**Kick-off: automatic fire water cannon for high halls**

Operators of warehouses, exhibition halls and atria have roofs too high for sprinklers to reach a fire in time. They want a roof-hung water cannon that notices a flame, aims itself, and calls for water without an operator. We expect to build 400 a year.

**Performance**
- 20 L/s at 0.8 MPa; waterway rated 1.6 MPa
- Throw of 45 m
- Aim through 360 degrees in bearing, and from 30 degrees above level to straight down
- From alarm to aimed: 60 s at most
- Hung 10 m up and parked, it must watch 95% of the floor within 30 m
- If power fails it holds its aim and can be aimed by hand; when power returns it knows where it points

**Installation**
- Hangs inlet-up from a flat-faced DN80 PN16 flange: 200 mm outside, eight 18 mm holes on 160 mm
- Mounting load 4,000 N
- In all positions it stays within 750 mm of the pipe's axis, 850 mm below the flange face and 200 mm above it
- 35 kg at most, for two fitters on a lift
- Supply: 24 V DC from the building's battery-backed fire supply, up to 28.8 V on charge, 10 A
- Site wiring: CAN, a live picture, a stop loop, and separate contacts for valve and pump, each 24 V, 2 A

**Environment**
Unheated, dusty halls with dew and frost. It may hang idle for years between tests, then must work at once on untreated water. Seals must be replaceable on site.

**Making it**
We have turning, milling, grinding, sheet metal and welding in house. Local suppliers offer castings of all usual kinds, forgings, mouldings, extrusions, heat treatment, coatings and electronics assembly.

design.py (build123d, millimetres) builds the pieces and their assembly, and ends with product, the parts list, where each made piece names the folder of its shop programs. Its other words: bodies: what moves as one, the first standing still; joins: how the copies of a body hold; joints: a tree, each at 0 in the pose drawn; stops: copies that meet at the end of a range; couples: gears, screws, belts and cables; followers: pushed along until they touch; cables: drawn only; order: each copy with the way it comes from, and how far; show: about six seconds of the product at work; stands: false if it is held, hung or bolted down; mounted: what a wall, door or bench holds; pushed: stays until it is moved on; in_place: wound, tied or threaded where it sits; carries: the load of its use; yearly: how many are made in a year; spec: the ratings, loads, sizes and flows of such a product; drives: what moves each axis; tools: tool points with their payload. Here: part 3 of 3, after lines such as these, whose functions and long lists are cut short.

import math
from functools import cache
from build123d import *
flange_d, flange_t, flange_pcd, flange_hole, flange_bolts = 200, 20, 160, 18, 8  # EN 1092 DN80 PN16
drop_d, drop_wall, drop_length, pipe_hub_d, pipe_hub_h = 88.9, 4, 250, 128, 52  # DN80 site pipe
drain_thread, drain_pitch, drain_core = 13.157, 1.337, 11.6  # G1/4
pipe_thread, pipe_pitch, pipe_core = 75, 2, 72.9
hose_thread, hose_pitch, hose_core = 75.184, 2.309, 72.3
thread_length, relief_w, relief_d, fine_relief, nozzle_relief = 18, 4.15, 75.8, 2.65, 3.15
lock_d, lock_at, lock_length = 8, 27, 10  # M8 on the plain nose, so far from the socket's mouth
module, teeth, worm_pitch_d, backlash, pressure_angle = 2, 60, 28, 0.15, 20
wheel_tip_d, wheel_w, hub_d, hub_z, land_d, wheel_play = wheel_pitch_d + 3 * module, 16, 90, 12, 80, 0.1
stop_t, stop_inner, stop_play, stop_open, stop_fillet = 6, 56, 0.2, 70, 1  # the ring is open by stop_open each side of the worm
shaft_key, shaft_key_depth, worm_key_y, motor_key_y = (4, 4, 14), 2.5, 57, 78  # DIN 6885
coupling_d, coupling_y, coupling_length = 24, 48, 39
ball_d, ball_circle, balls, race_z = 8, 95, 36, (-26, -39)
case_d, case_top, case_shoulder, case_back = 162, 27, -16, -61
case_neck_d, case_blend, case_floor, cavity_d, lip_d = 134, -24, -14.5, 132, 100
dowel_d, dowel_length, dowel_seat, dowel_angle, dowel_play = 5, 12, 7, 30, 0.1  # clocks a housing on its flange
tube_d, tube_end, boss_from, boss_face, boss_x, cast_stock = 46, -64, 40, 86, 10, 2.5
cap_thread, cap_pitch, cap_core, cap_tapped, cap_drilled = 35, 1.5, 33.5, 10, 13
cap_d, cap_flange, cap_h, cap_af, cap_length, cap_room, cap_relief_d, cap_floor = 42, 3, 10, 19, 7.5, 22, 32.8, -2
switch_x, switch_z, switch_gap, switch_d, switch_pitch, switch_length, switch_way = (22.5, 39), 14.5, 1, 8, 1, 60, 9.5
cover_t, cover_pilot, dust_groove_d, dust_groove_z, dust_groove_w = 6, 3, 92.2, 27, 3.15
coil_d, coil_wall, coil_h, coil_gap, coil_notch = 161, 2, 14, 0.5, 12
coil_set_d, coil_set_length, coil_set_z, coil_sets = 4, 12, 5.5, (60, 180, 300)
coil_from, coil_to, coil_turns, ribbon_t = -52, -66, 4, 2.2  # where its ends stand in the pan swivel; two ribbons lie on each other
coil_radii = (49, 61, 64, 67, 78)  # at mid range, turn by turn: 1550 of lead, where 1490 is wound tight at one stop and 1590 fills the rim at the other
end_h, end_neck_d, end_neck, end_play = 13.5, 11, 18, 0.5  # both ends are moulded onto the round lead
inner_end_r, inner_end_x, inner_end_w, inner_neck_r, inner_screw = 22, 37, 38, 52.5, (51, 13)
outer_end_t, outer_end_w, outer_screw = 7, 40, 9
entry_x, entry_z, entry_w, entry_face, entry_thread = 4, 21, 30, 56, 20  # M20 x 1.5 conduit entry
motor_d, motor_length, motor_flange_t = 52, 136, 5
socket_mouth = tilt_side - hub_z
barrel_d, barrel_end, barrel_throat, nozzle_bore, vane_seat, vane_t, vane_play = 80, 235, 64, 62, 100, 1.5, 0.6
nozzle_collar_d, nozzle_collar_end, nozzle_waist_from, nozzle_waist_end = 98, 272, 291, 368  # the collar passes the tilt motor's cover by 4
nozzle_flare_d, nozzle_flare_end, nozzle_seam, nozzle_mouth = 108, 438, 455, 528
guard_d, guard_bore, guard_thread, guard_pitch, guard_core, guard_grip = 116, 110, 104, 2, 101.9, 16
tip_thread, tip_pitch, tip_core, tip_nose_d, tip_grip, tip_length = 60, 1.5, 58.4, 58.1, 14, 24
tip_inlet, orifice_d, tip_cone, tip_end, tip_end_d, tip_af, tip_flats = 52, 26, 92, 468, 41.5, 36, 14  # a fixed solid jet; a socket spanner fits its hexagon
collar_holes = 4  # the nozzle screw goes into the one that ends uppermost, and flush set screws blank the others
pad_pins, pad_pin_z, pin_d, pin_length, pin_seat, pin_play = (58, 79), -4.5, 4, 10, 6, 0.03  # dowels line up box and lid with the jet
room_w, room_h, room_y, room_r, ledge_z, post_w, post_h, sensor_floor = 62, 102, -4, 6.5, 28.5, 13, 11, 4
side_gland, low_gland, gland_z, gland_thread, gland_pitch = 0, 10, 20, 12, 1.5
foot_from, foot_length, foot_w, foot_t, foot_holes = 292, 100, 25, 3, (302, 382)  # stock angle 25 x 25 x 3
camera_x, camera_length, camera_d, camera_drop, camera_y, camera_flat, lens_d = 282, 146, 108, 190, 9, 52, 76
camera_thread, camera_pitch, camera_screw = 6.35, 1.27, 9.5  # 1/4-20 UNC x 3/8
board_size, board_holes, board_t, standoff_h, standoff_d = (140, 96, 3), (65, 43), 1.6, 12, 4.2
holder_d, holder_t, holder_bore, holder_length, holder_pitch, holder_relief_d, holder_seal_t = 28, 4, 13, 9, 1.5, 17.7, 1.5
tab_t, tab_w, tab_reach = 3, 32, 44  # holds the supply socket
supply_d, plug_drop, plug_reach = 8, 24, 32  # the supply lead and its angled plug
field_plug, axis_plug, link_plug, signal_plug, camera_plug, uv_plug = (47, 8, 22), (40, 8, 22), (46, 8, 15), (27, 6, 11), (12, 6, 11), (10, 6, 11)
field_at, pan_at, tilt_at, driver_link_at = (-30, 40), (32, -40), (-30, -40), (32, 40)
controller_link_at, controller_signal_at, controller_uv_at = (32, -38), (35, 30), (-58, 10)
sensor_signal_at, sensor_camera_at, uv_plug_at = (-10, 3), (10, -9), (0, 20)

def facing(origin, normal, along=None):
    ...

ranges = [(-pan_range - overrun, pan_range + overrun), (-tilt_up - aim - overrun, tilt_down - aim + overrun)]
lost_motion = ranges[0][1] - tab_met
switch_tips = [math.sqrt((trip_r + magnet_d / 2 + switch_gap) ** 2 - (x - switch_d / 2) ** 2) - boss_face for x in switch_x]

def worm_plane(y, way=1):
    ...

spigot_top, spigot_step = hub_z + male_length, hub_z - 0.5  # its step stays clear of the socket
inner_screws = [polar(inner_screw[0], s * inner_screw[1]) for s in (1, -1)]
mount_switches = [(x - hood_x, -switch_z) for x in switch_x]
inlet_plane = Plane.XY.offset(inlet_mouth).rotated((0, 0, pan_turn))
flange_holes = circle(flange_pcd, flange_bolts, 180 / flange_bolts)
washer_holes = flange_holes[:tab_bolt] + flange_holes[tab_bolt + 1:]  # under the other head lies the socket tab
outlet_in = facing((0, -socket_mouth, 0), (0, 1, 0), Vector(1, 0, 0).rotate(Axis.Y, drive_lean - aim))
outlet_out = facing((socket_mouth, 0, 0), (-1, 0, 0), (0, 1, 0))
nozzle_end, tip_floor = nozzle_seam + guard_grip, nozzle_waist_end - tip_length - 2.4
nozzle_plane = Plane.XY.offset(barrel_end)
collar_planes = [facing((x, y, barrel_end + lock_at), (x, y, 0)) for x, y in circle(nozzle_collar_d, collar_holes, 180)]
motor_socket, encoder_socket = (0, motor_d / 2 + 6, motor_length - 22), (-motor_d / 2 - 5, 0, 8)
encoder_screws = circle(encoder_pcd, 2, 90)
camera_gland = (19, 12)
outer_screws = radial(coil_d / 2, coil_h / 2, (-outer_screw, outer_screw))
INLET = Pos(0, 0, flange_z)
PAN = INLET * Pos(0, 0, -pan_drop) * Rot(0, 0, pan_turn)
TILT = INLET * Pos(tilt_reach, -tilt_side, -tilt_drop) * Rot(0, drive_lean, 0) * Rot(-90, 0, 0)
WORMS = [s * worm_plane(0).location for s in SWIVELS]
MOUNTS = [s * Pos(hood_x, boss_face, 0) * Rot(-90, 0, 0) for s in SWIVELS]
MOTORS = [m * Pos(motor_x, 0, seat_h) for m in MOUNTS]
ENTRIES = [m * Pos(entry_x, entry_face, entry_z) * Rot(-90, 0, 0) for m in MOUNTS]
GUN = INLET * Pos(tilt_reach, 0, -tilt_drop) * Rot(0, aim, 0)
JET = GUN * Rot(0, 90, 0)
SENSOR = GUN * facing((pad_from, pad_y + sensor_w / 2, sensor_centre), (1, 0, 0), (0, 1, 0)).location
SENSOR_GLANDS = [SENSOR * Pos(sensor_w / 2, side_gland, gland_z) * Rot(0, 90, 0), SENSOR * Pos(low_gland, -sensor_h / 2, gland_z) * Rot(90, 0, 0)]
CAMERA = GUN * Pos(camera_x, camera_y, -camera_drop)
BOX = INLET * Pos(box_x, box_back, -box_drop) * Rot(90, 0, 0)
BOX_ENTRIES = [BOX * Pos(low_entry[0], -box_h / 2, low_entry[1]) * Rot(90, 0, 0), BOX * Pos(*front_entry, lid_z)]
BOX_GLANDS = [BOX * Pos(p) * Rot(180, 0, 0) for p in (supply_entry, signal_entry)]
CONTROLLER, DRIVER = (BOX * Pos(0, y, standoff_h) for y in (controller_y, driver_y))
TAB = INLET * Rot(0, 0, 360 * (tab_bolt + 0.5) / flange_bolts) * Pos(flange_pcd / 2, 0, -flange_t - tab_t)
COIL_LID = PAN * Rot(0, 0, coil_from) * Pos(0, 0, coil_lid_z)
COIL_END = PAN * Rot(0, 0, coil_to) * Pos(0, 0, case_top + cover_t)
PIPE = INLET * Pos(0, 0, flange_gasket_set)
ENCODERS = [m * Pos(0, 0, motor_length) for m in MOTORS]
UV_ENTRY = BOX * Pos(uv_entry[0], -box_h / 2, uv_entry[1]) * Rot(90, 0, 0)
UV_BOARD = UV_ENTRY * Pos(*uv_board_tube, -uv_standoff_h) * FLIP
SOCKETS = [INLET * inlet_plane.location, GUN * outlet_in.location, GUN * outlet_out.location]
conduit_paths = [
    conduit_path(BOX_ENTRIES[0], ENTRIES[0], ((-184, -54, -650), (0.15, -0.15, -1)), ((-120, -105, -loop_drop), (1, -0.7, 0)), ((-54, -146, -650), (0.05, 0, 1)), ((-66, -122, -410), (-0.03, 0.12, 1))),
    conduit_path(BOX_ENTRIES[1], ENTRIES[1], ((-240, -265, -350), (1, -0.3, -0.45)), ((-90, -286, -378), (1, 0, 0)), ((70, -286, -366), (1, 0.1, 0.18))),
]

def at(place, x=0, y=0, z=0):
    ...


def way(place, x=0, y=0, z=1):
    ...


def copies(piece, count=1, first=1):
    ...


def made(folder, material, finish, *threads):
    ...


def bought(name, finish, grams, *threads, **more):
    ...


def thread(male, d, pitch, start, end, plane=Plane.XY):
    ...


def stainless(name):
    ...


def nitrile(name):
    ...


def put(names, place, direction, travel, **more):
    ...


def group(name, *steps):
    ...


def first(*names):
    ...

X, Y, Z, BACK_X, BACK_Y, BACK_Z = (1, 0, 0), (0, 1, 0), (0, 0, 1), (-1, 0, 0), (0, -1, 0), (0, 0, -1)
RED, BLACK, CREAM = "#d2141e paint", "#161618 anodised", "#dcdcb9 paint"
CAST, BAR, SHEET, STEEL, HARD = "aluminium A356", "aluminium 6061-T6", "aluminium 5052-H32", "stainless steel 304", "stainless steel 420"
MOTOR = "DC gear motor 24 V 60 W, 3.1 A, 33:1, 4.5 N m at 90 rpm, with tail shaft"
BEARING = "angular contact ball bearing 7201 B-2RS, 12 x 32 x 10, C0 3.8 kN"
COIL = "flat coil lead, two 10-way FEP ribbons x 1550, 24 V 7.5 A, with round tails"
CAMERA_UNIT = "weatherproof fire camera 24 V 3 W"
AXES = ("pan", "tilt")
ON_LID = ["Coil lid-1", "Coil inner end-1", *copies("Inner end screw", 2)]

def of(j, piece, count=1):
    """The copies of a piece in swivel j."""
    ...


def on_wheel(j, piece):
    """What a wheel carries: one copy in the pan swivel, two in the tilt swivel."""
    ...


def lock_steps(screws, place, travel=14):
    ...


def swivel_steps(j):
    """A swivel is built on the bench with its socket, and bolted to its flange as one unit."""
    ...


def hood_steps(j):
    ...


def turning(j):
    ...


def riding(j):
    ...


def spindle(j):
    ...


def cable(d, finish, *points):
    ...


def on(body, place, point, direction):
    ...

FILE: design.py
def through_conduit(j, u, v, steps=14):
    """A lead's way from the motor mount to the inside of the control box, at (u, v) from the conduit's middle."""
    path, side, points = conduit_paths[j], Vector(way(ENTRIES[j], *X)), [on(L, ENTRIES[j], (u, v, -6), Z)]
    for k in range(steps - 1, -1, -1):
        heading = -(path % (k / steps))
        side = (side - heading * side.dot(heading)).normalized()
        off = side * u + heading.cross(side) * v
        points.append(on(L, INLET, path @ (k / steps) + off, heading))
    return [*points, on(L, Pos(off) * BOX_ENTRIES[j], (0, 0, -9), BACK_Z)]


def drive_leads(j, plug_at, *in_box):
    """The leads of motor, encoder and both switches run whole to their plug on the driver board."""
    m = MOUNTS[j]
    ends = lambda u: [*[on(L, BOX, (x + u, y, z), heading) for (x, y, z), heading in in_box], plug_top_of(L, DRIVER, (plug_at[0] + 2 * u, plug_at[1]), axis_plug)]
    leads = [
        cable(5, "black rubber", on(L, MOTORS[j], motor_socket, BACK_Z), on(L, m, (entry_x + 2.5, 30, entry_z + 20), BACK_Z), on(L, m, (entry_x + 2.5, 36, entry_z + 6), (0, 1, -1)), *through_conduit(j, 2.5, 0), *ends(-6)),
        cable(3.5, "grey rubber", on(L, ENCODERS[j], encoder_socket, BACK_Z), on(L, m, (-14, 22, 90), (0.2, 0.4, -1)), on(L, m, (entry_x - 4, 33, entry_z + 22), BACK_Z), *through_conduit(j, -0.5, -4.6), *ends(-1)),
    ]
    for k, ((x, y), z) in enumerate(zip(mount_switches, switch_tips)):
        leads.append(cable(2.5, "grey rubber", on(L, m, (x, y, z + switch_length), Z), on(L, m, (x, y + 14, z + switch_length + 14), Y), on(L, m, (3 * k - 22, 30 - 2 * k, 32 - 4 * k), (1, 0.6, -0.4)),
                           *through_conduit(j, -3.5, 3.2 * k - 1.6), *ends(3 + 3 * k)))
    return leads


def plug_top_of(body, board_place, where, size):
    return on(body, board_place, (*where, board_t + size[2]), BACK_Z)

def coil_points(steps=8):
    """The flat lead at mid range, from its inner end to its outer end."""
    start = coil_from + math.degrees(math.asin(inner_end_w / 2 / coil_radii[0]))
    end = coil_to + 360 * coil_turns - math.degrees(math.asin(outer_end_w / 2 / coil_radii[-1]))
    radii = [a + (b - a) * k / steps for a, b in zip(coil_radii, coil_radii[1:]) for k in range(steps)] + [coil_radii[-1]]
    last = len(radii) - 1
    return [on("inlet" if k < last / 2 else L, PAN * Rot(0, 0, start + (end - start) * k / last), (r, 0, case_top + cover_t + coil_h / 2), (0.02, 1, 0)) for k, r in enumerate(radii)]


# Supply: 24 V DC, 7.5 A at most, from the building's fire supply, through the sealed supply socket and its lead (2 x 1 and 5 pairs of 0.25 mm2) to the
#   driver board (7.5 A fuse). Across the pan joint the lead is flat (20 x 0.14 mm2, five cores for each supply pole) and lies in a closed coil of four
#   turns, which pan winds or opens by half a turn; its tightest bend is 20 times a ribbon's thickness, and both its ends are moulded and screwed down.
# 24 V motor rail: through the stop relay, whose coil is fed by the wall panel's stop loop, to two DRV8245 bridges (40 milliohms, 3.4 A limit, under
#   1 W each, current and fault read by the controller); each feeds its gearmotor (3.1 A rated) by two 0.75 mm2 cores. The worms lock themselves: there are no brakes.
# 24 V logic rail, 0.2 A, on a 1 A fuse in a holder; it stays in the box: the valve and pump relays, and the controller by the ribbon.
# 24 V branches that leave the box, each on a self-resetting fuse of its own ahead of the logic fuse: stop loop (0.14 A), pan's switches (0.14 A),
#   tilt's switches (0.14 A; each switch has its own lead in the conduit) and camera (0.3 A, by the ribbon and the signal lead).
# 5 V, 1 A from the controller's power module: CAN transceiver and UV board (its own lead in the box).
# 5 V, 1 A from three more short-proof modules: the sensor board (signal lead), and from each axis's branch its encoder (a lead of its own in the conduit).
#   All four modules take up to 42 V, which is above the battery's charging voltage and the surge clamp's.
# Valve and pump: two dry contacts, each for 24 V, 2 A.
# Encoders: absolute over 65536 motor turns without a battery, so they count through power cuts and the hand override; four cores each, on one RS-485 pair.
#   They also tell which half of its range pan is in, and so which of its switches is the end.
# 3.3 V, 0.1 A from the controller's regulator: the processor, whose inputs read encoders, limits, stop relay, both infrared channels and both tubes' pulses.
# Buses: the CAN pair and the encoders' RS-485 pair each pass a TVS array at the controller's ribbon header.
# 350 V, under 1 mA from a module on the sensor board and one on the UV board: the two UV tubes.
# Video: by the camera's coaxial core to an isolating balun on the sensor board, and from there as a floating 100 ohm pair through signal lead, ribbon and supply lead.
# No lead is spliced. Each passes its conduit or gland with ferrules or crimped contacts on, and is then clamped or clicked into its plug.
L = "pan link"
cables = [
    *drive_leads(0, pan_at, ((60, -88, 34), Y), ((54, -62, 60), Z), ((42, -82, 84), (-0.4, -1, 0)), ((32, -104, 60), BACK_Z)),
    *drive_leads(1, tilt_at, ((-56, 56, 72), BACK_Y), ((-34, -72, 70), BACK_Y)),
    cable(1, "grey plastic", on(L, DRIVER, (*driver_link_at, board_t + link_plug[2]), Z), on(L, BOX, (driver_link_at[0], -12, 42), Y), plug_top_of(L, CONTROLLER, controller_link_at, link_plug)),
    cable(3, "grey rubber", on(L, UV_BOARD, (*uv_plug_at, board_t + uv_plug[2]), Z), on(L, BOX, (controller_uv_at[0], 20, 50), Y), plug_top_of(L, CONTROLLER, controller_uv_at, uv_plug)),
    cable(supply_d, "black rubber", on("inlet", TAB, (tab_reach - plug_reach, 0, -plug_drop), BACK_X), on("inlet", COIL_LID, (inner_neck_r, 0, end_neck), BACK_Z)),
    cable(ribbon_t, "grey plastic", *coil_points()),
    cable(supply_d, "black rubber", on(L, COIL_END, (coil_d / 2 + end_neck, 0, coil_h / 2), X), on(L, INLET, (-115, 130, -160), (-1, 0, -0.7)), on(L, INLET, (-225, 100, -232), (-1, -0.45, -0.3)),
          on(L, BOX_GLANDS[0], (0, 0, 28), BACK_Z), on(L, BOX_GLANDS[0], (0, 0, -20), BACK_Z), on(L, BOX, (-35, 72, 60), BACK_Y), on(L, BOX, (-30, 14, 74), BACK_Y), plug_top_of(L, DRIVER, field_at, field_plug)),
    cable(6, "black rubber", on("gun", SENSOR, (sensor_signal_at[0] + signal_plug[0] / 2, side_gland, gland_z), X), on("gun", SENSOR_GLANDS[0], (0, 0, 26), Z), on(L, INLET, (20, 230, -330), (-1, 0, -0.1)),
          on(L, BOX_GLANDS[1], (0, 0, 26), BACK_Z), on(L, BOX_GLANDS[1], (0, 0, -25), BACK_Z), on(L, BOX, (35, 105.5, 40.5), (0, -1, 1)), on(L, BOX, (35, 90, 47), BACK_Y), on(L, BOX, (35, 74.5, 40.5), (0, -1, -1)),
          plug_top_of(L, CONTROLLER, controller_signal_at, signal_plug)),
    cable(5, "black rubber", on("gun", CAMERA, (-17, *camera_gland), BACK_X), on("gun", GUN, (190, 45, -171), (-1, 0.2, 0)), on("gun", GUN, (107, 80, -196), (-1, 0.4, 0)), on("gun", SENSOR_GLANDS[1], (0, 0, 24), BACK_Z),
          on("gun", SENSOR, (low_gland, room_y + sensor_camera_at[1] - camera_plug[1] / 2, gland_z), Y)),
]

product = {
    "name": "Automatic fire water cannon",
    "yearly": 400,
    "pieces": {
        "Inlet": made("inlet", CAST, RED, thread(False, pipe_thread, pipe_pitch, 0, thread_length, inlet_plane)),
        "Pan elbow": made("pan_elbow", CAST, RED),
        "Return bend": made("return_bend", CAST, RED),
        "Outlet elbow": made("outlet_elbow", CAST, RED, *[thread(False, pipe_thread, pipe_pitch, 0, thread_length, p) for p in (outlet_in, outlet_out)]),
        "Gear housing": made("gear_housing", CAST, RED, thread(False, cap_thread, cap_pitch, 0, -cap_tapped, worm_plane(tube_end, -1))),
        "Race sleeve": made("race_sleeve", HARD, "stainless steel"),
        "Spigot": made("spigot", HARD, "stainless steel", thread(True, pipe_thread, pipe_pitch, spigot_step + relief_w, hub_z + thread_length)),
        "Ball plug": made("ball_plug", HARD, "stainless steel"),
        "Stop ring": made("stop_ring", "wear steel 450 HB", "blackened steel"),
        "Worm wheel": made("worm_wheel", "phosphor bronze", "bronze"),
        "Worm": made("worm", HARD, "stainless steel"),
        "Gear cover": made("gear_cover", BAR, RED),
        "Pan cover": made("pan_cover", BAR, RED),
        "Coil lid": made("coil_lid", BAR, RED),
        "Override cap": made("override_cap", BAR, RED, thread(True, cap_thread, cap_pitch, -fine_relief, -cap_length)),
        "Motor mount": made("motor_mount", CAST, RED),
        "Motor gasket": made("motor_gasket", "rubber EPDM", "black rubber"),
        "Motor cover": made("motor_cover", CAST, RED),
        "Barrel": made("barrel", BAR, RED, thread(True, pipe_thread, pipe_pitch, socket_mouth - relief_w, socket_mouth - thread_length), thread(True, hose_thread, hose_pitch, barrel_end + relief_w, barrel_end + thread_length)),
        "Vane": made("vane", STEEL, "stainless steel"),
        "Nozzle body": made("nozzle_body", BAR, BLACK, thread(False, hose_thread, hose_pitch, 0, thread_length, nozzle_plane), thread(False, tip_thread, tip_pitch, nozzle_waist_end, nozzle_waist_end - tip_grip),
                            thread(True, guard_thread, guard_pitch, nozzle_seam + nozzle_relief, nozzle_end)),
        "Nozzle tip": made("nozzle_tip", BAR, BLACK, thread(True, tip_thread, tip_pitch, nozzle_waist_end - fine_relief, nozzle_waist_end - tip_grip)),
        "Nozzle guard": made("nozzle_guard", BAR, BLACK, thread(False, guard_thread, guard_pitch, nozzle_seam, nozzle_end)),
        "Sensor box": made("sensor_box", BAR, RED),
        "Sensor lid": made("sensor_lid", BAR, RED),
        "Sensor gasket": made("sensor_gasket", "foam", "black rubber"),
        "Slit mask": made("slit_mask", BAR, BLACK),
        "Sensor board": made("sensor_board", "FR4", "green plastic"),
        "Clamp half": made("clamp_half", SHEET, RED),
        "Camera arm": made("camera_arm", BAR, "#3c403c paint"),
        "Camera foot": made("camera_foot", "aluminium 6063-T6", "aluminium"),
        "Box plate": made("box_plate", BAR, "#383a37 paint"),
        "Control box": made("control_box", SHEET, CREAM),
        "Box lid": made("box_lid", SHEET, CREAM),
        "Lid seal": made("lid_seal", "foam", "black rubber"),
        "Controller board": made("controller_board", "FR4", "green plastic"),
        "Driver board": made("driver_board", "FR4", "green plastic"),
        "UV board": made("uv_board", "FR4", "green plastic"),
        "Dome holder": made("dome_holder", BAR, BLACK, thread(True, entry_thread, holder_pitch, -fine_relief, -holder_length)),
        "Socket tab": made("socket_tab", STEEL, "stainless steel"),
        "Gearmotor": bought(MOTOR, "#3a3d42 paint", 1200, *[thread(False, 3, 0.5, 0, -6, facing((x, y, motor_length), Z)) for x, y in encoder_screws], material="steel"),
        "Gearmotor shaft": bought(MOTOR, "steel", 45, material="steel"),
        "Encoder": bought("multi-turn absolute kit encoder 36 mm, no battery, 16 bit turns, RS-485, 5 V 0.3 W", "nickel", 45, material="steel"),
        "Coupling": bought("keyed sleeve coupling 12/12 x 39", "steel", 100, thread(False, 4, 0.7, 0, -6, facing((-coupling_d / 2, 0, motor_key_y - coupling_y), (-1, 0, 0))), material="steel"),
        "Bearing inner ring": bought(BEARING, "steel", 10, material="bearing steel 100Cr6"),
        "Bearing outer ring": bought(BEARING, "steel", 27, material="bearing steel 100Cr6"),
        "Bearing shim": bought("shim ring DIN 988 22 x 32 x 0.5", "steel", 1.6, material="steel"),
        "Circlip": bought("internal circlip DIN 472 32 x 1.2", "blackened steel", 2, flexible=True, material="spring steel"),
        "Ball": {"bought": "BALL 8", "finish": "stainless steel", "material": HARD},
        "Shaft key": bought("parallel key DIN 6885 A 4 x 4 x 14", "steel", 2, material=STEEL),
        "Grease nipple": bought("grease nipple DIN 71412 A M6", "zinc steel", 3, thread(True, 6, 1, 0, -5.5), material="steel"),
        "Limit switch": bought("magnetic proximity switch M8 x 1 x 60 with plug, 5 mT along its axis, 2 behind its face, 24 V, open collector, normally closed", "nickel", 15, thread(True, switch_d, switch_pitch, 0, switch_length), material="brass"),
        "Trip magnet": bought("ring magnet 8 x 4.2 x 5, neodymium", "nickel", 1.4, material="steel"),
        "Nozzle screw": {"bought": "ISO4762 M8x20", "finish": "blackened steel", "material": STEEL},
        "Drain valve": bought("automatic ball drip valve G1/4, shuts above 0.05 MPa", "stainless steel", 35, thread(True, drain_thread, drain_pitch, 0, -12), material="stainless steel 316"),
        "Camera": bought(CAMERA_UNIT, "#56604e paint", 750, *[thread(False, camera_thread, camera_pitch, 0, -10, facing((x - camera_x, 0, camera_flat), Z)) for x in foot_holes], material="aluminium"),
        "Camera screw": bought("socket cap screw 1/4-20 UNC x 3/8", "stainless steel", 5, thread(True, camera_thread, camera_pitch, 0, -camera_screw), material=STEEL),
        "Camera glass": bought(CAMERA_UNIT, "#101418 plastic", 34, material="glass"),
        "Camera cap": bought(CAMERA_UNIT, "stainless steel", 11, material=STEEL),
        "Sapphire window": bought("sapphire window 34 x 10 x 2", "clear", 2.5, material="glass"),
        "Quartz window": bought("quartz dome 20 x 32", "clear", 6, material="glass"),
        "UV tube": bought("ultraviolet flame tube, 185 to 260 nm, 350 V", "clear", 2, material="glass"),
        "Pan fitting": bought("push-in conduit fitting M20 x 1.5 for 19 mm", "nickel", 35, thread(True, entry_thread, 1.5, 0, -8), material="brass"),
        "Tilt fitting": bought("push-in conduit fitting M20 x 1.5 for 25 mm", "nickel", 45, thread(True, entry_thread, 1.5, 0, -8), material="brass"),
        "Pan conduit": bought("flexible conduit 19 mm", "#b4b0a4 rubber", 110, material="TPE"),
        "Tilt conduit": bought("flexible conduit 25 mm", "#b4b0a4 rubber", 140, material="TPE"),
        "Entry nut": bought("gland locknut M20 x 1.5", "nickel", 6, thread(False, entry_thread, 1.5, 0, 4), material="brass"),
        "Holder seal": bought("gland sealing washer for M20, 1.5 thick", "white plastic", 0.5, material="PA6"),
        "Supply gland": {"bought": "GLAND M16", "finish": "grey plastic"},
        "Small gland": {"bought": "GLAND M12", "finish": "black plastic"},
        "Supply gland nut": bought("gland locknut M16 x 1.5", "nickel", 4, thread(False, 16, 1.5, 0, 4), material="brass"),
        "Small gland nut": bought("gland locknut M12 x 1.5", "nickel", 3, thread(False, 12, 1.5, 0, 4), material="brass"),
        "Supply socket": bought("keyed IP67 socket with back shell and angled plug, 12 poles, M20, 24 V 10 A", "black plastic", 60, thread(True, entry_thread, 1.5, 0, -12), material="PA6"),
        "Coil inner end": bought(f"{COIL}: its moulded inner end", "black plastic", 7, *[thread(False, 3, 0.5, 0, -9, facing((x, y, 0), Z)) for x, y in inner_screws], material="PA6"),
        "Coil outer end": bought(f"{COIL}: its moulded outer end", "black plastic", 7, *[thread(False, 3, 0.5, 0, -5, p) for p in outer_screws], material="PA6"),
        "Field plug": bought("keyed terminal header with plug, 12 poles, 3.81 mm, 8 A", "green plastic", 12, material="PA6"),
        "Axis plug": bought("keyed terminal header with plug, 10 poles, 3.81 mm, 8 A", "green plastic", 10, material="PA6"),
        "Link plug": bought("keyed ribbon header with plug, 30 poles", "black plastic", 6, material="PBT-GF30"),
        "Signal plug": bought("keyed XH header with plug, 10 poles", "white plastic", 2, material="PA6"),
        "Camera plug": bought("keyed XH header with plug, 4 poles", "white plastic", 1, material="PA6"),
        "UV plug": bought("keyed XH header with plug, 3 poles", "white plastic", 1, material="PA6"),
        "Swivel seal": nitrile("ORING 79x3.5"), "Back-up seal": nitrile("ORING 79x2.5"), "Flange seal": nitrile("ORING 92.5x3.55"),
        "Dust ring": nitrile("ORING 88x2.5"), "Thread seal": nitrile("ORING 66x3"), "Tip seal": nitrile("ORING 52x3"),
        **{name: stainless(f"ISO4762 M{size}") for name, size in {
            "Housing screw": "8x25", "Plug screw": "4x12", "Trip screw": "4x12", "Cover screw": "5x14", "Mount screw": "5x16", "Motor screw": "5x12", "Motor cover screw": "4x16", "Sensor box screw": "5x25",
            "Sensor lid screw": "4x12", "Clamp screw": "5x25", "Foot screw": "5x20", "Plate screw": "8x16", "Box screw": "6x12", "Board screw": "3x6", "Lid screw": "5x10",
            "Encoder screw": "3x6", "Inner end screw": "3x16", "Outer end screw": "3x6"}.items()},
        **{f"{name} screw": {"bought": "ISO4762 M6x10 12.9", "finish": "blackened steel", "material": "alloy steel 42CrMo4"} for name in ("Floor", "Stop")},
        "Pan cover screw": stainless("ISO10642 M5x14"), "Coil lid screw": stainless(f"ISO4026 M{coil_set_d}x{coil_set_length}"),
        **{f"{name} screw": stainless(f"ISO4026 M{lock_d}x{lock_length}") for name in ("Lock", "Barrel", "Collar")}, "Coupling screw": stainless("ISO4026 M4x6"),
        "Housing dowel": stainless(f"ISO2338 {dowel_d}x{dowel_length}"), "Sensor dowel": stainless(f"ISO2338 {pin_d}x{pin_length}"), "Switch nut": stainless("ISO4035 M8x1"), "Bracket nut": stainless("ISO7040 M5"),
        "Box nut": {"bought": "CLINCH M6"}, "Lid nut": {"bought": "CLINCH M5"}, "Standoff": {"bought": "STANDOFF M3x12"}, "UV standoff": {"bought": "STANDOFF M3x16"},
        **{f"Flange {name}": {"bought": size, "finish": RED, "material": "steel"} for name, size in (("bolt", "ISO4017 M16x65"), ("nut", "ISO4032 M16"), ("washer", "ISO7089 M16"))},
        "Flange gasket": bought("flange gasket DN80 PN16 x 2", "black rubber", 25, material="rubber EPDM"),
        "Pipe flange": bought("threaded flange DN80 PN16, flat face", RED, 4300, thread(False, drop_d, 2.309, flange_t, pipe_hub_h), material="ductile iron"),
        "Drop pipe": bought("galvanised pipe DN80, 88.9 x 4, threaded", "zinc steel", 2090, thread(True, drop_d, 2.309, 0, pipe_hub_h - flange_t), material="galvanised steel"),
    },
    "bodies": {
        "inlet": ["Inlet-1", *spindle(0), *ON_LID, *copies("Coil lid screw", len(coil_sets))],
        "pan link": ["Pan elbow-1", "Return bend-1", "Drain valve-1", *riding(0), *riding(1), "Stop ring-2", *copies("Pan fitting", 2), *copies("Tilt fitting", 2), "Pan conduit-1", "Tilt conduit-1", "Box plate-1", *copies("Plate screw", 2), "Control box-1", *copies("Box nut", 4),
                     *copies("Box screw", 4), *copies("Standoff", 8), "Controller board-1", "Driver board-1", *copies("Board screw", 8), "Field plug-1", *copies("Axis plug", 2), *copies("Link plug", 2), "Signal plug-1",
                     "Supply gland-1", "Supply gland nut-1", "Small gland-3", "Small gland nut-1", *copies("Entry nut", 2), *copies("Lid nut", 4), "Lid seal-1", "Box lid-1", *copies("Lid screw", 4),
                     "Coil outer end-1", *copies("Outer end screw", 2), *copies("UV standoff", 4), "UV board-1", *copies("Board screw", 4, 13), "UV tube-2", *copies("UV plug", 2), "Holder seal-1", "Dome holder-1", "Quartz window-2", "Entry nut-4"],
        "gun": ["Outlet elbow-1", *spindle(1), *copies("Thread seal", 3, 2), *copies("Barrel screw", 2), "Barrel-1", *copies("Vane", 2), "Nozzle body-1", "Tip seal-1", "Nozzle tip-1", "Nozzle guard-1", "Nozzle screw-1",
                *copies("Collar screw", collar_holes - 1), *copies("Sensor dowel", 4),
                "Sensor box-1", *copies("Sensor box screw", 2), "Sensor board-1", "UV tube-1", "Signal plug-2", "Camera plug-1", *copies("Board screw", 4, 9), "Sensor gasket-1", "Sensor lid-1", *copies("Slit mask", 2),
                *copies("Sapphire window", 2), "Quartz window-1", *copies("Sensor lid screw", 4), *copies("Small gland", 2), *copies("Clamp half", 2), "Camera arm-1", "Camera foot-1", *copies("Clamp screw", 4), *copies("Foot screw", 2),
                *copies("Bracket nut", 6), "Camera-1", "Camera glass-1", "Camera cap-1", *copies("Camera screw", 2)],
        "pan worm": turning(0),
        "tilt worm": turning(1),
        "stop ring": ["Stop ring-1"],
    },
    # Screws, nozzle tip and guard go in with thread locker, but the control box's lid screws with thread sealant. The drain's thread,
    # gear covers, motor mounts, ball plugs and override caps get a sealant too. None of that is listed
    "joins": [
        ["Pan elbow-1", "Return bend-1", "weld"],  # TIG in a 90 degree V, down into the lip
        ["Housing dowel-1", "Pan elbow-1", "press"], ["Housing dowel-2", "Return bend-1", "press"],  # tapped in, m6 in H7, and trapped by the housing
        *[[f"Sensor dowel-{k}", "Outlet elbow-1" if k < 3 else "Sensor box-1", "press"] for k in range(1, 5)],
        *[[f"Bearing inner ring-{k}", f"Worm-{(k + 1) // 2}", "press"] for k in range(1, 5)],
        *[[f"Circlip-{k}", f"Gear housing-{(k + 1) // 2}", "snap"] for k in range(1, 5)],
        *[[f"{c} conduit-1", f"{c} fitting-{k}", "press"] for c in ("Pan", "Tilt") for k in (1, 2)],  # pushed in behind the fitting's claws
        *[[c, "Control box-1", "press"] for c in copies("Box nut", 4) + copies("Lid nut", 4) + copies("Standoff", 8) + copies("UV standoff", 4)],  # clinched: the sheet flows into their grooves
        *[[c, "Sensor lid-1", "glue"] for c in copies("Slit mask", 2) + copies("Sapphire window", 2) + ["Quartz window-1"]],
        ["Quartz window-2", "Dome holder-1", "glue"],
        *[[c, "Barrel-1", "glue"] for c in copies("Vane", 2)],  # bonded, so that the swirl can't turn them
        ["Lid seal-1", "Box lid-1", "glue"], ["Sensor gasket-1", "Sensor box-1", "glue"],  # self-adhesive
        *[[c, "Driver board-1", "solder"] for c in ("Field plug-1", "Axis plug-1", "Axis plug-2", "Link plug-1")],
        *[[c, "Controller board-1", "solder"] for c in ("Link plug-2", "Signal plug-1", "UV plug-2")],
        *[[c, "UV board-1", "solder"] for c in ("UV plug-1", "UV tube-2")],
        *[[c, "Sensor board-1", "solder"] for c in ("Signal plug-2", "Camera plug-1", "UV tube-1")],
    ],
    "joints": [
        {"name": "pan", "type": "hinge", "on": "inlet", "moves": "pan link", "at": at(PAN, z=sum(race_z) / 2), "axis": way(PAN), "range": list(ranges[0])},
        {"name": "tilt", "type": "hinge", "on": "pan link", "moves": "gun", "at": at(TILT, z=sum(race_z) / 2), "axis": way(TILT), "range": list(ranges[1])},
        *[{"name": f"{name} worm", "type": "hinge", "on": "pan link", "moves": f"{name} worm", "at": at(w), "axis": way(w)} for name, w in zip(AXES, WORMS)],
        {"name": "stop ring", "type": "hinge", "on": "pan link", "moves": "stop ring", "at": at(PAN, z=case_floor + stop_t / 2), "axis": way(PAN), "range": [round(s * lost_motion, 1) for s in (-1, 1)]},
    ],
    "followers": [{"joint": "stop ring", "between": ["Stop ring-1", "Stop screw-1"], "pushed": True}],
    "stops": [
        *[{"joint": "stop ring", "at": round(s * lost_motion, 1), "between": ["Stop ring-1", screw]} for s, screw in zip((-1, 1), of(0, "Floor screw", 2))],
        *[{"joint": "tilt", "at": end, "between": [screw, "Stop ring-2"]} for end, screw in zip(ranges[1], on_wheel(1, "Stop screw"))],
    ],
    "couples": [{"follows": f"{name} worm", "drive": name, "ratio": sign * teeth, "between": [f"Worm-{j + 1}", f"Worm wheel-{j + 1}"]} for j, (name, sign) in enumerate(zip(AXES, (1, -1)))],
    # 4.5 N m x 60 at a worm efficiency of 0.24 (friction 0.22); the peak is 4.9 N m, at the bridge's limit of 3.4 A, at 0.28.
    # Freshly greased (0.45) a drive stalls with up to 135 N m, and stops and worm bearings are sized for that.
    "drives": [{"joint": name, "by": [f"Gearmotor-{j + 1}", f"Gearmotor shaft-{j + 1}"], "rated": 60, "peak": 80, "speed": 9} for j, name in enumerate(AXES)],
    "tools": [{"on": "Nozzle tip-1", "at": at(JET, z=tip_end), "payload_kg": 1}],  # the water in barrel and nozzle
    "cables": cables,
    # What is screwed in comes straight along its axis; a socket is drawn onto its wheel's dogs by turning the spigot
    "order": [
        first("Pan elbow-1"),
        put("Return bend-1", INLET, BACK_Y, 20),
        group("coil lid", first(ON_LID[0]), put(ON_LID[1], COIL_LID, BACK_Z, 20), put(ON_LID[2:], COIL_LID, Z, 18)),
        *swivel_steps(1), *swivel_steps(0),
        put("Thread seal-3", SOCKETS[2], BACK_Z, 40),
        put("Barrel-1", GUN, X, 38), *lock_steps(copies("Barrel screw", 2), SOCKETS[2]),
        group("straightener", first("Vane-1"), put("Vane-2", GUN, BACK_X, 105)),
        put("@straightener", GUN, X, 105),
        group("nozzle", first("Nozzle body-1"), put("Tip seal-1", GUN, X, 135), put("Nozzle tip-1", GUN, X, 130), put("Nozzle guard-1", GUN, X, 20), put("Thread seal-4", GUN, BACK_X, 40)),
        put("@nozzle", GUN, X, 38),
        put("Nozzle screw-1", GUN, Z, 20),
        *[put(name, JET, p.z_dir, 14) for name, p in zip(copies("Collar screw", collar_holes - 1), collar_planes[1:])],
        put("Drain valve-1", INLET, BACK_Z, 15),
        put(copies("Sensor dowel", 2), SENSOR, X, 10),
        put("Sensor box-1", SENSOR, X, 10),
        put(copies("Sensor box screw", 2), SENSOR, X, 85),
        put("Small gland-1", SENSOR_GLANDS[0], Z, 10), put("Small gland-2", SENSOR_GLANDS[1], Z, 10),
        put("Clamp half-1", GUN, Y, 45), put("Camera arm-1", GUN, BACK_Z, 20), put("Clamp half-2", GUN, BACK_Y, 45),
        put(copies("Clamp screw", 4), GUN, BACK_Y, 27), put(copies("Bracket nut", 4), GUN, Y, 12),
        group("camera", first("Camera-1", "Camera glass-1", "Camera cap-1"), put("Camera foot-1", GUN, Z, 10), put(copies("Camera screw", 2), GUN, Z, 12)),
        put("@camera", GUN, BACK_Z, 30),
        put(copies("Foot screw", 2), GUN, BACK_Y, 22), put(copies("Bracket nut", 2, 5), GUN, Y, 12),
        put("Box plate-1", INLET, BACK_X, 40),
        put(copies("Plate screw", 2), INLET, Y, 18),
        group("driver", first("Driver board-1"), put(["Field plug-1", "Axis plug-1", "Axis plug-2", "Link plug-1"], BOX, Z, 10)),
        group("controller", first("Controller board-1"), put(["Link plug-2", "Signal plug-1", "UV plug-2"], BOX, Z, 10)),
        group("UV board", first("UV board-1"), put("UV tube-2", UV_BOARD, BACK_Z, 10), put("UV plug-1", UV_BOARD, Z, 10)),
        group("dome", first("Dome holder-1"), put("Quartz window-2", UV_ENTRY, Z, 10), put("Holder seal-1", UV_ENTRY, BACK_Z, 12)),
        group("lid", first("Box lid-1"), put("Lid seal-1", BOX, BACK_Z, 25), put("Tilt fitting-2", BOX, Z, 10), put("Entry nut-2", BOX, BACK_Z, 25), put("Tilt conduit-1", BOX, Z, 20)),
        group("box", first("Control box-1"), put(copies("Box nut", 4), BOX, Z, 110), put(copies("Standoff", 8), BOX, BACK_Z, 15), put(copies("Lid nut", 2), BOX, X, 10), put(copies("Lid nut", 2, 3), BOX, BACK_X, 10),
              put(["Supply gland-1", "Small gland-3"], BOX, BACK_Z, 10), put(["Supply gland nut-1", "Small gland nut-1"], BOX, Z, 110), put("Pan fitting-2", BOX, BACK_Y, 10), put("Entry nut-1", BOX, Y, 10),
              put(copies("UV standoff", 4), BOX, BACK_Y, 20), put("@dome", BOX, BACK_Y, 10), put("Entry nut-4", BOX, Y, 20),
              put("@driver", BOX, Z, 100), put("@controller", BOX, Z, 100), put(copies("Board screw", 8), BOX, Z, 105),
              {"put": ["@UV board"], "path": [[50 * v for v in way(UV_BOARD)], [70 * v for v in way(BOX)]]},
              {"put": copies("Board screw", 4, 13), "path": [[25 * v for v in way(UV_BOARD)], [70 * v for v in way(BOX)]]}),
        put("@box", BOX, Z, 30),
        put(copies("Box screw", 4), BOX, BACK_Z, 14),
        {"put": ["Pan conduit-1"], "in_place": "threaded"},  # drawn over its leads and bent into the fittings
        # Lids and covers close last, when all leads are in their plugs
        put("@lid", BOX, Z, 25), put(copies("Lid screw", 2), BOX, X, 12), put(copies("Lid screw", 2, 3), BOX, BACK_X, 12),
        *hood_steps(0), *hood_steps(1),
        group("sensor board", first("Sensor board-1"), put("UV tube-1", SENSOR, Z, 10), put(["Signal plug-2", "Camera plug-1"], SENSOR, BACK_Z, 10)),
        put("@sensor board", SENSOR, Z, 36),
        put(copies("Board screw", 4, 9), SENSOR, Z, 30),
        put("Sensor gasket-1", SENSOR, Z, 35), put(copies("Sensor dowel", 2, 3), SENSOR, Z, 10),
        group("sensor lid", first("Sensor lid-1"), put(copies("Slit mask", 2), SENSOR, BACK_Z, 10), put([*copies("Sapphire window", 2), "Quartz window-1"], SENSOR, Z, 10)),
        put("@sensor lid", SENSOR, Z, 35),
        put(copies("Sensor lid screw", 4), SENSOR, Z, 15),
        put("Flange gasket-1", INLET, Z, 10),
        group("pipe", first("Drop pipe-1"), put("Pipe flange-1", INLET, BACK_Z, 40)),
        put("@pipe", INLET, Z, 10),
        put("Socket tab-1", TAB, X, 60),
        *[{"put": [name], "path": [[0, 0, -10], [3 * x, 3 * y, 0]]} for name, (x, y) in zip(copies("Flange washer", flange_bolts - 1, flange_bolts + 1), washer_holes)],
        *[{"put": [name], "path": [[0, 0, -68], [3 * x, 3 * y, 0]]} for name, (x, y) in zip(copies("Flange bolt", flange_bolts), flange_holes)],
        put(copies("Flange washer", flange_bolts), INLET, Z, 40), put(copies("Flange nut", flange_bolts), INLET, Z, 40),
        put("Supply socket-1", INLET, BACK_Z, 42), put("Entry nut-3", INLET, Z, 42),
    ],
    "show": [{"move": {"pan": -110, "tilt": -25}, "seconds": 1.5}, {"move": {"pan": 75}, "seconds": 2}, {"move": {"tilt": 45}, "seconds": 1.2}, {"move": {"pan": 55, "tilt": 30}, "seconds": 0.7}, {"move": {"pan": 0, "tilt": 0}, "seconds": 1.2}],
    "carries": [{"on": ["Nozzle body-1"], "newtons": 850, "way": way(GUN, *BACK_X)}],  # the jet's reaction
    "stands": False,
    "mounted": ["Drop pipe-1"],  # the site's cantilever, main and valves beyond this pipe end are left out
    "spec": {
        "grams": 24000 + 7800,  # the cannon's estimated dry mass, plus the site's pipe end, flange and bolts
        "volts": 24, "watts": 160,
        "mates": [["Inlet-1", "PCD 160"]],
        "loads": [{"in": "Barrel-1", "bar": 16}, {"in": "Return bend-1", "bar": 16}, {"joint": "pan", "newton_metres": 135}, {"joint": "tilt", "newton_metres": 135}, {"on": "Inlet-1", "newtons": 4000, "way": [0, 0, -1]}],
        "flows": [{"of": "water", "bar": 16, "in": at(PIPE, z=flange_t + drop_length - 10), "out": at(JET, z=tip_end - 5), "bore": orifice_d - 1}],
    },
}
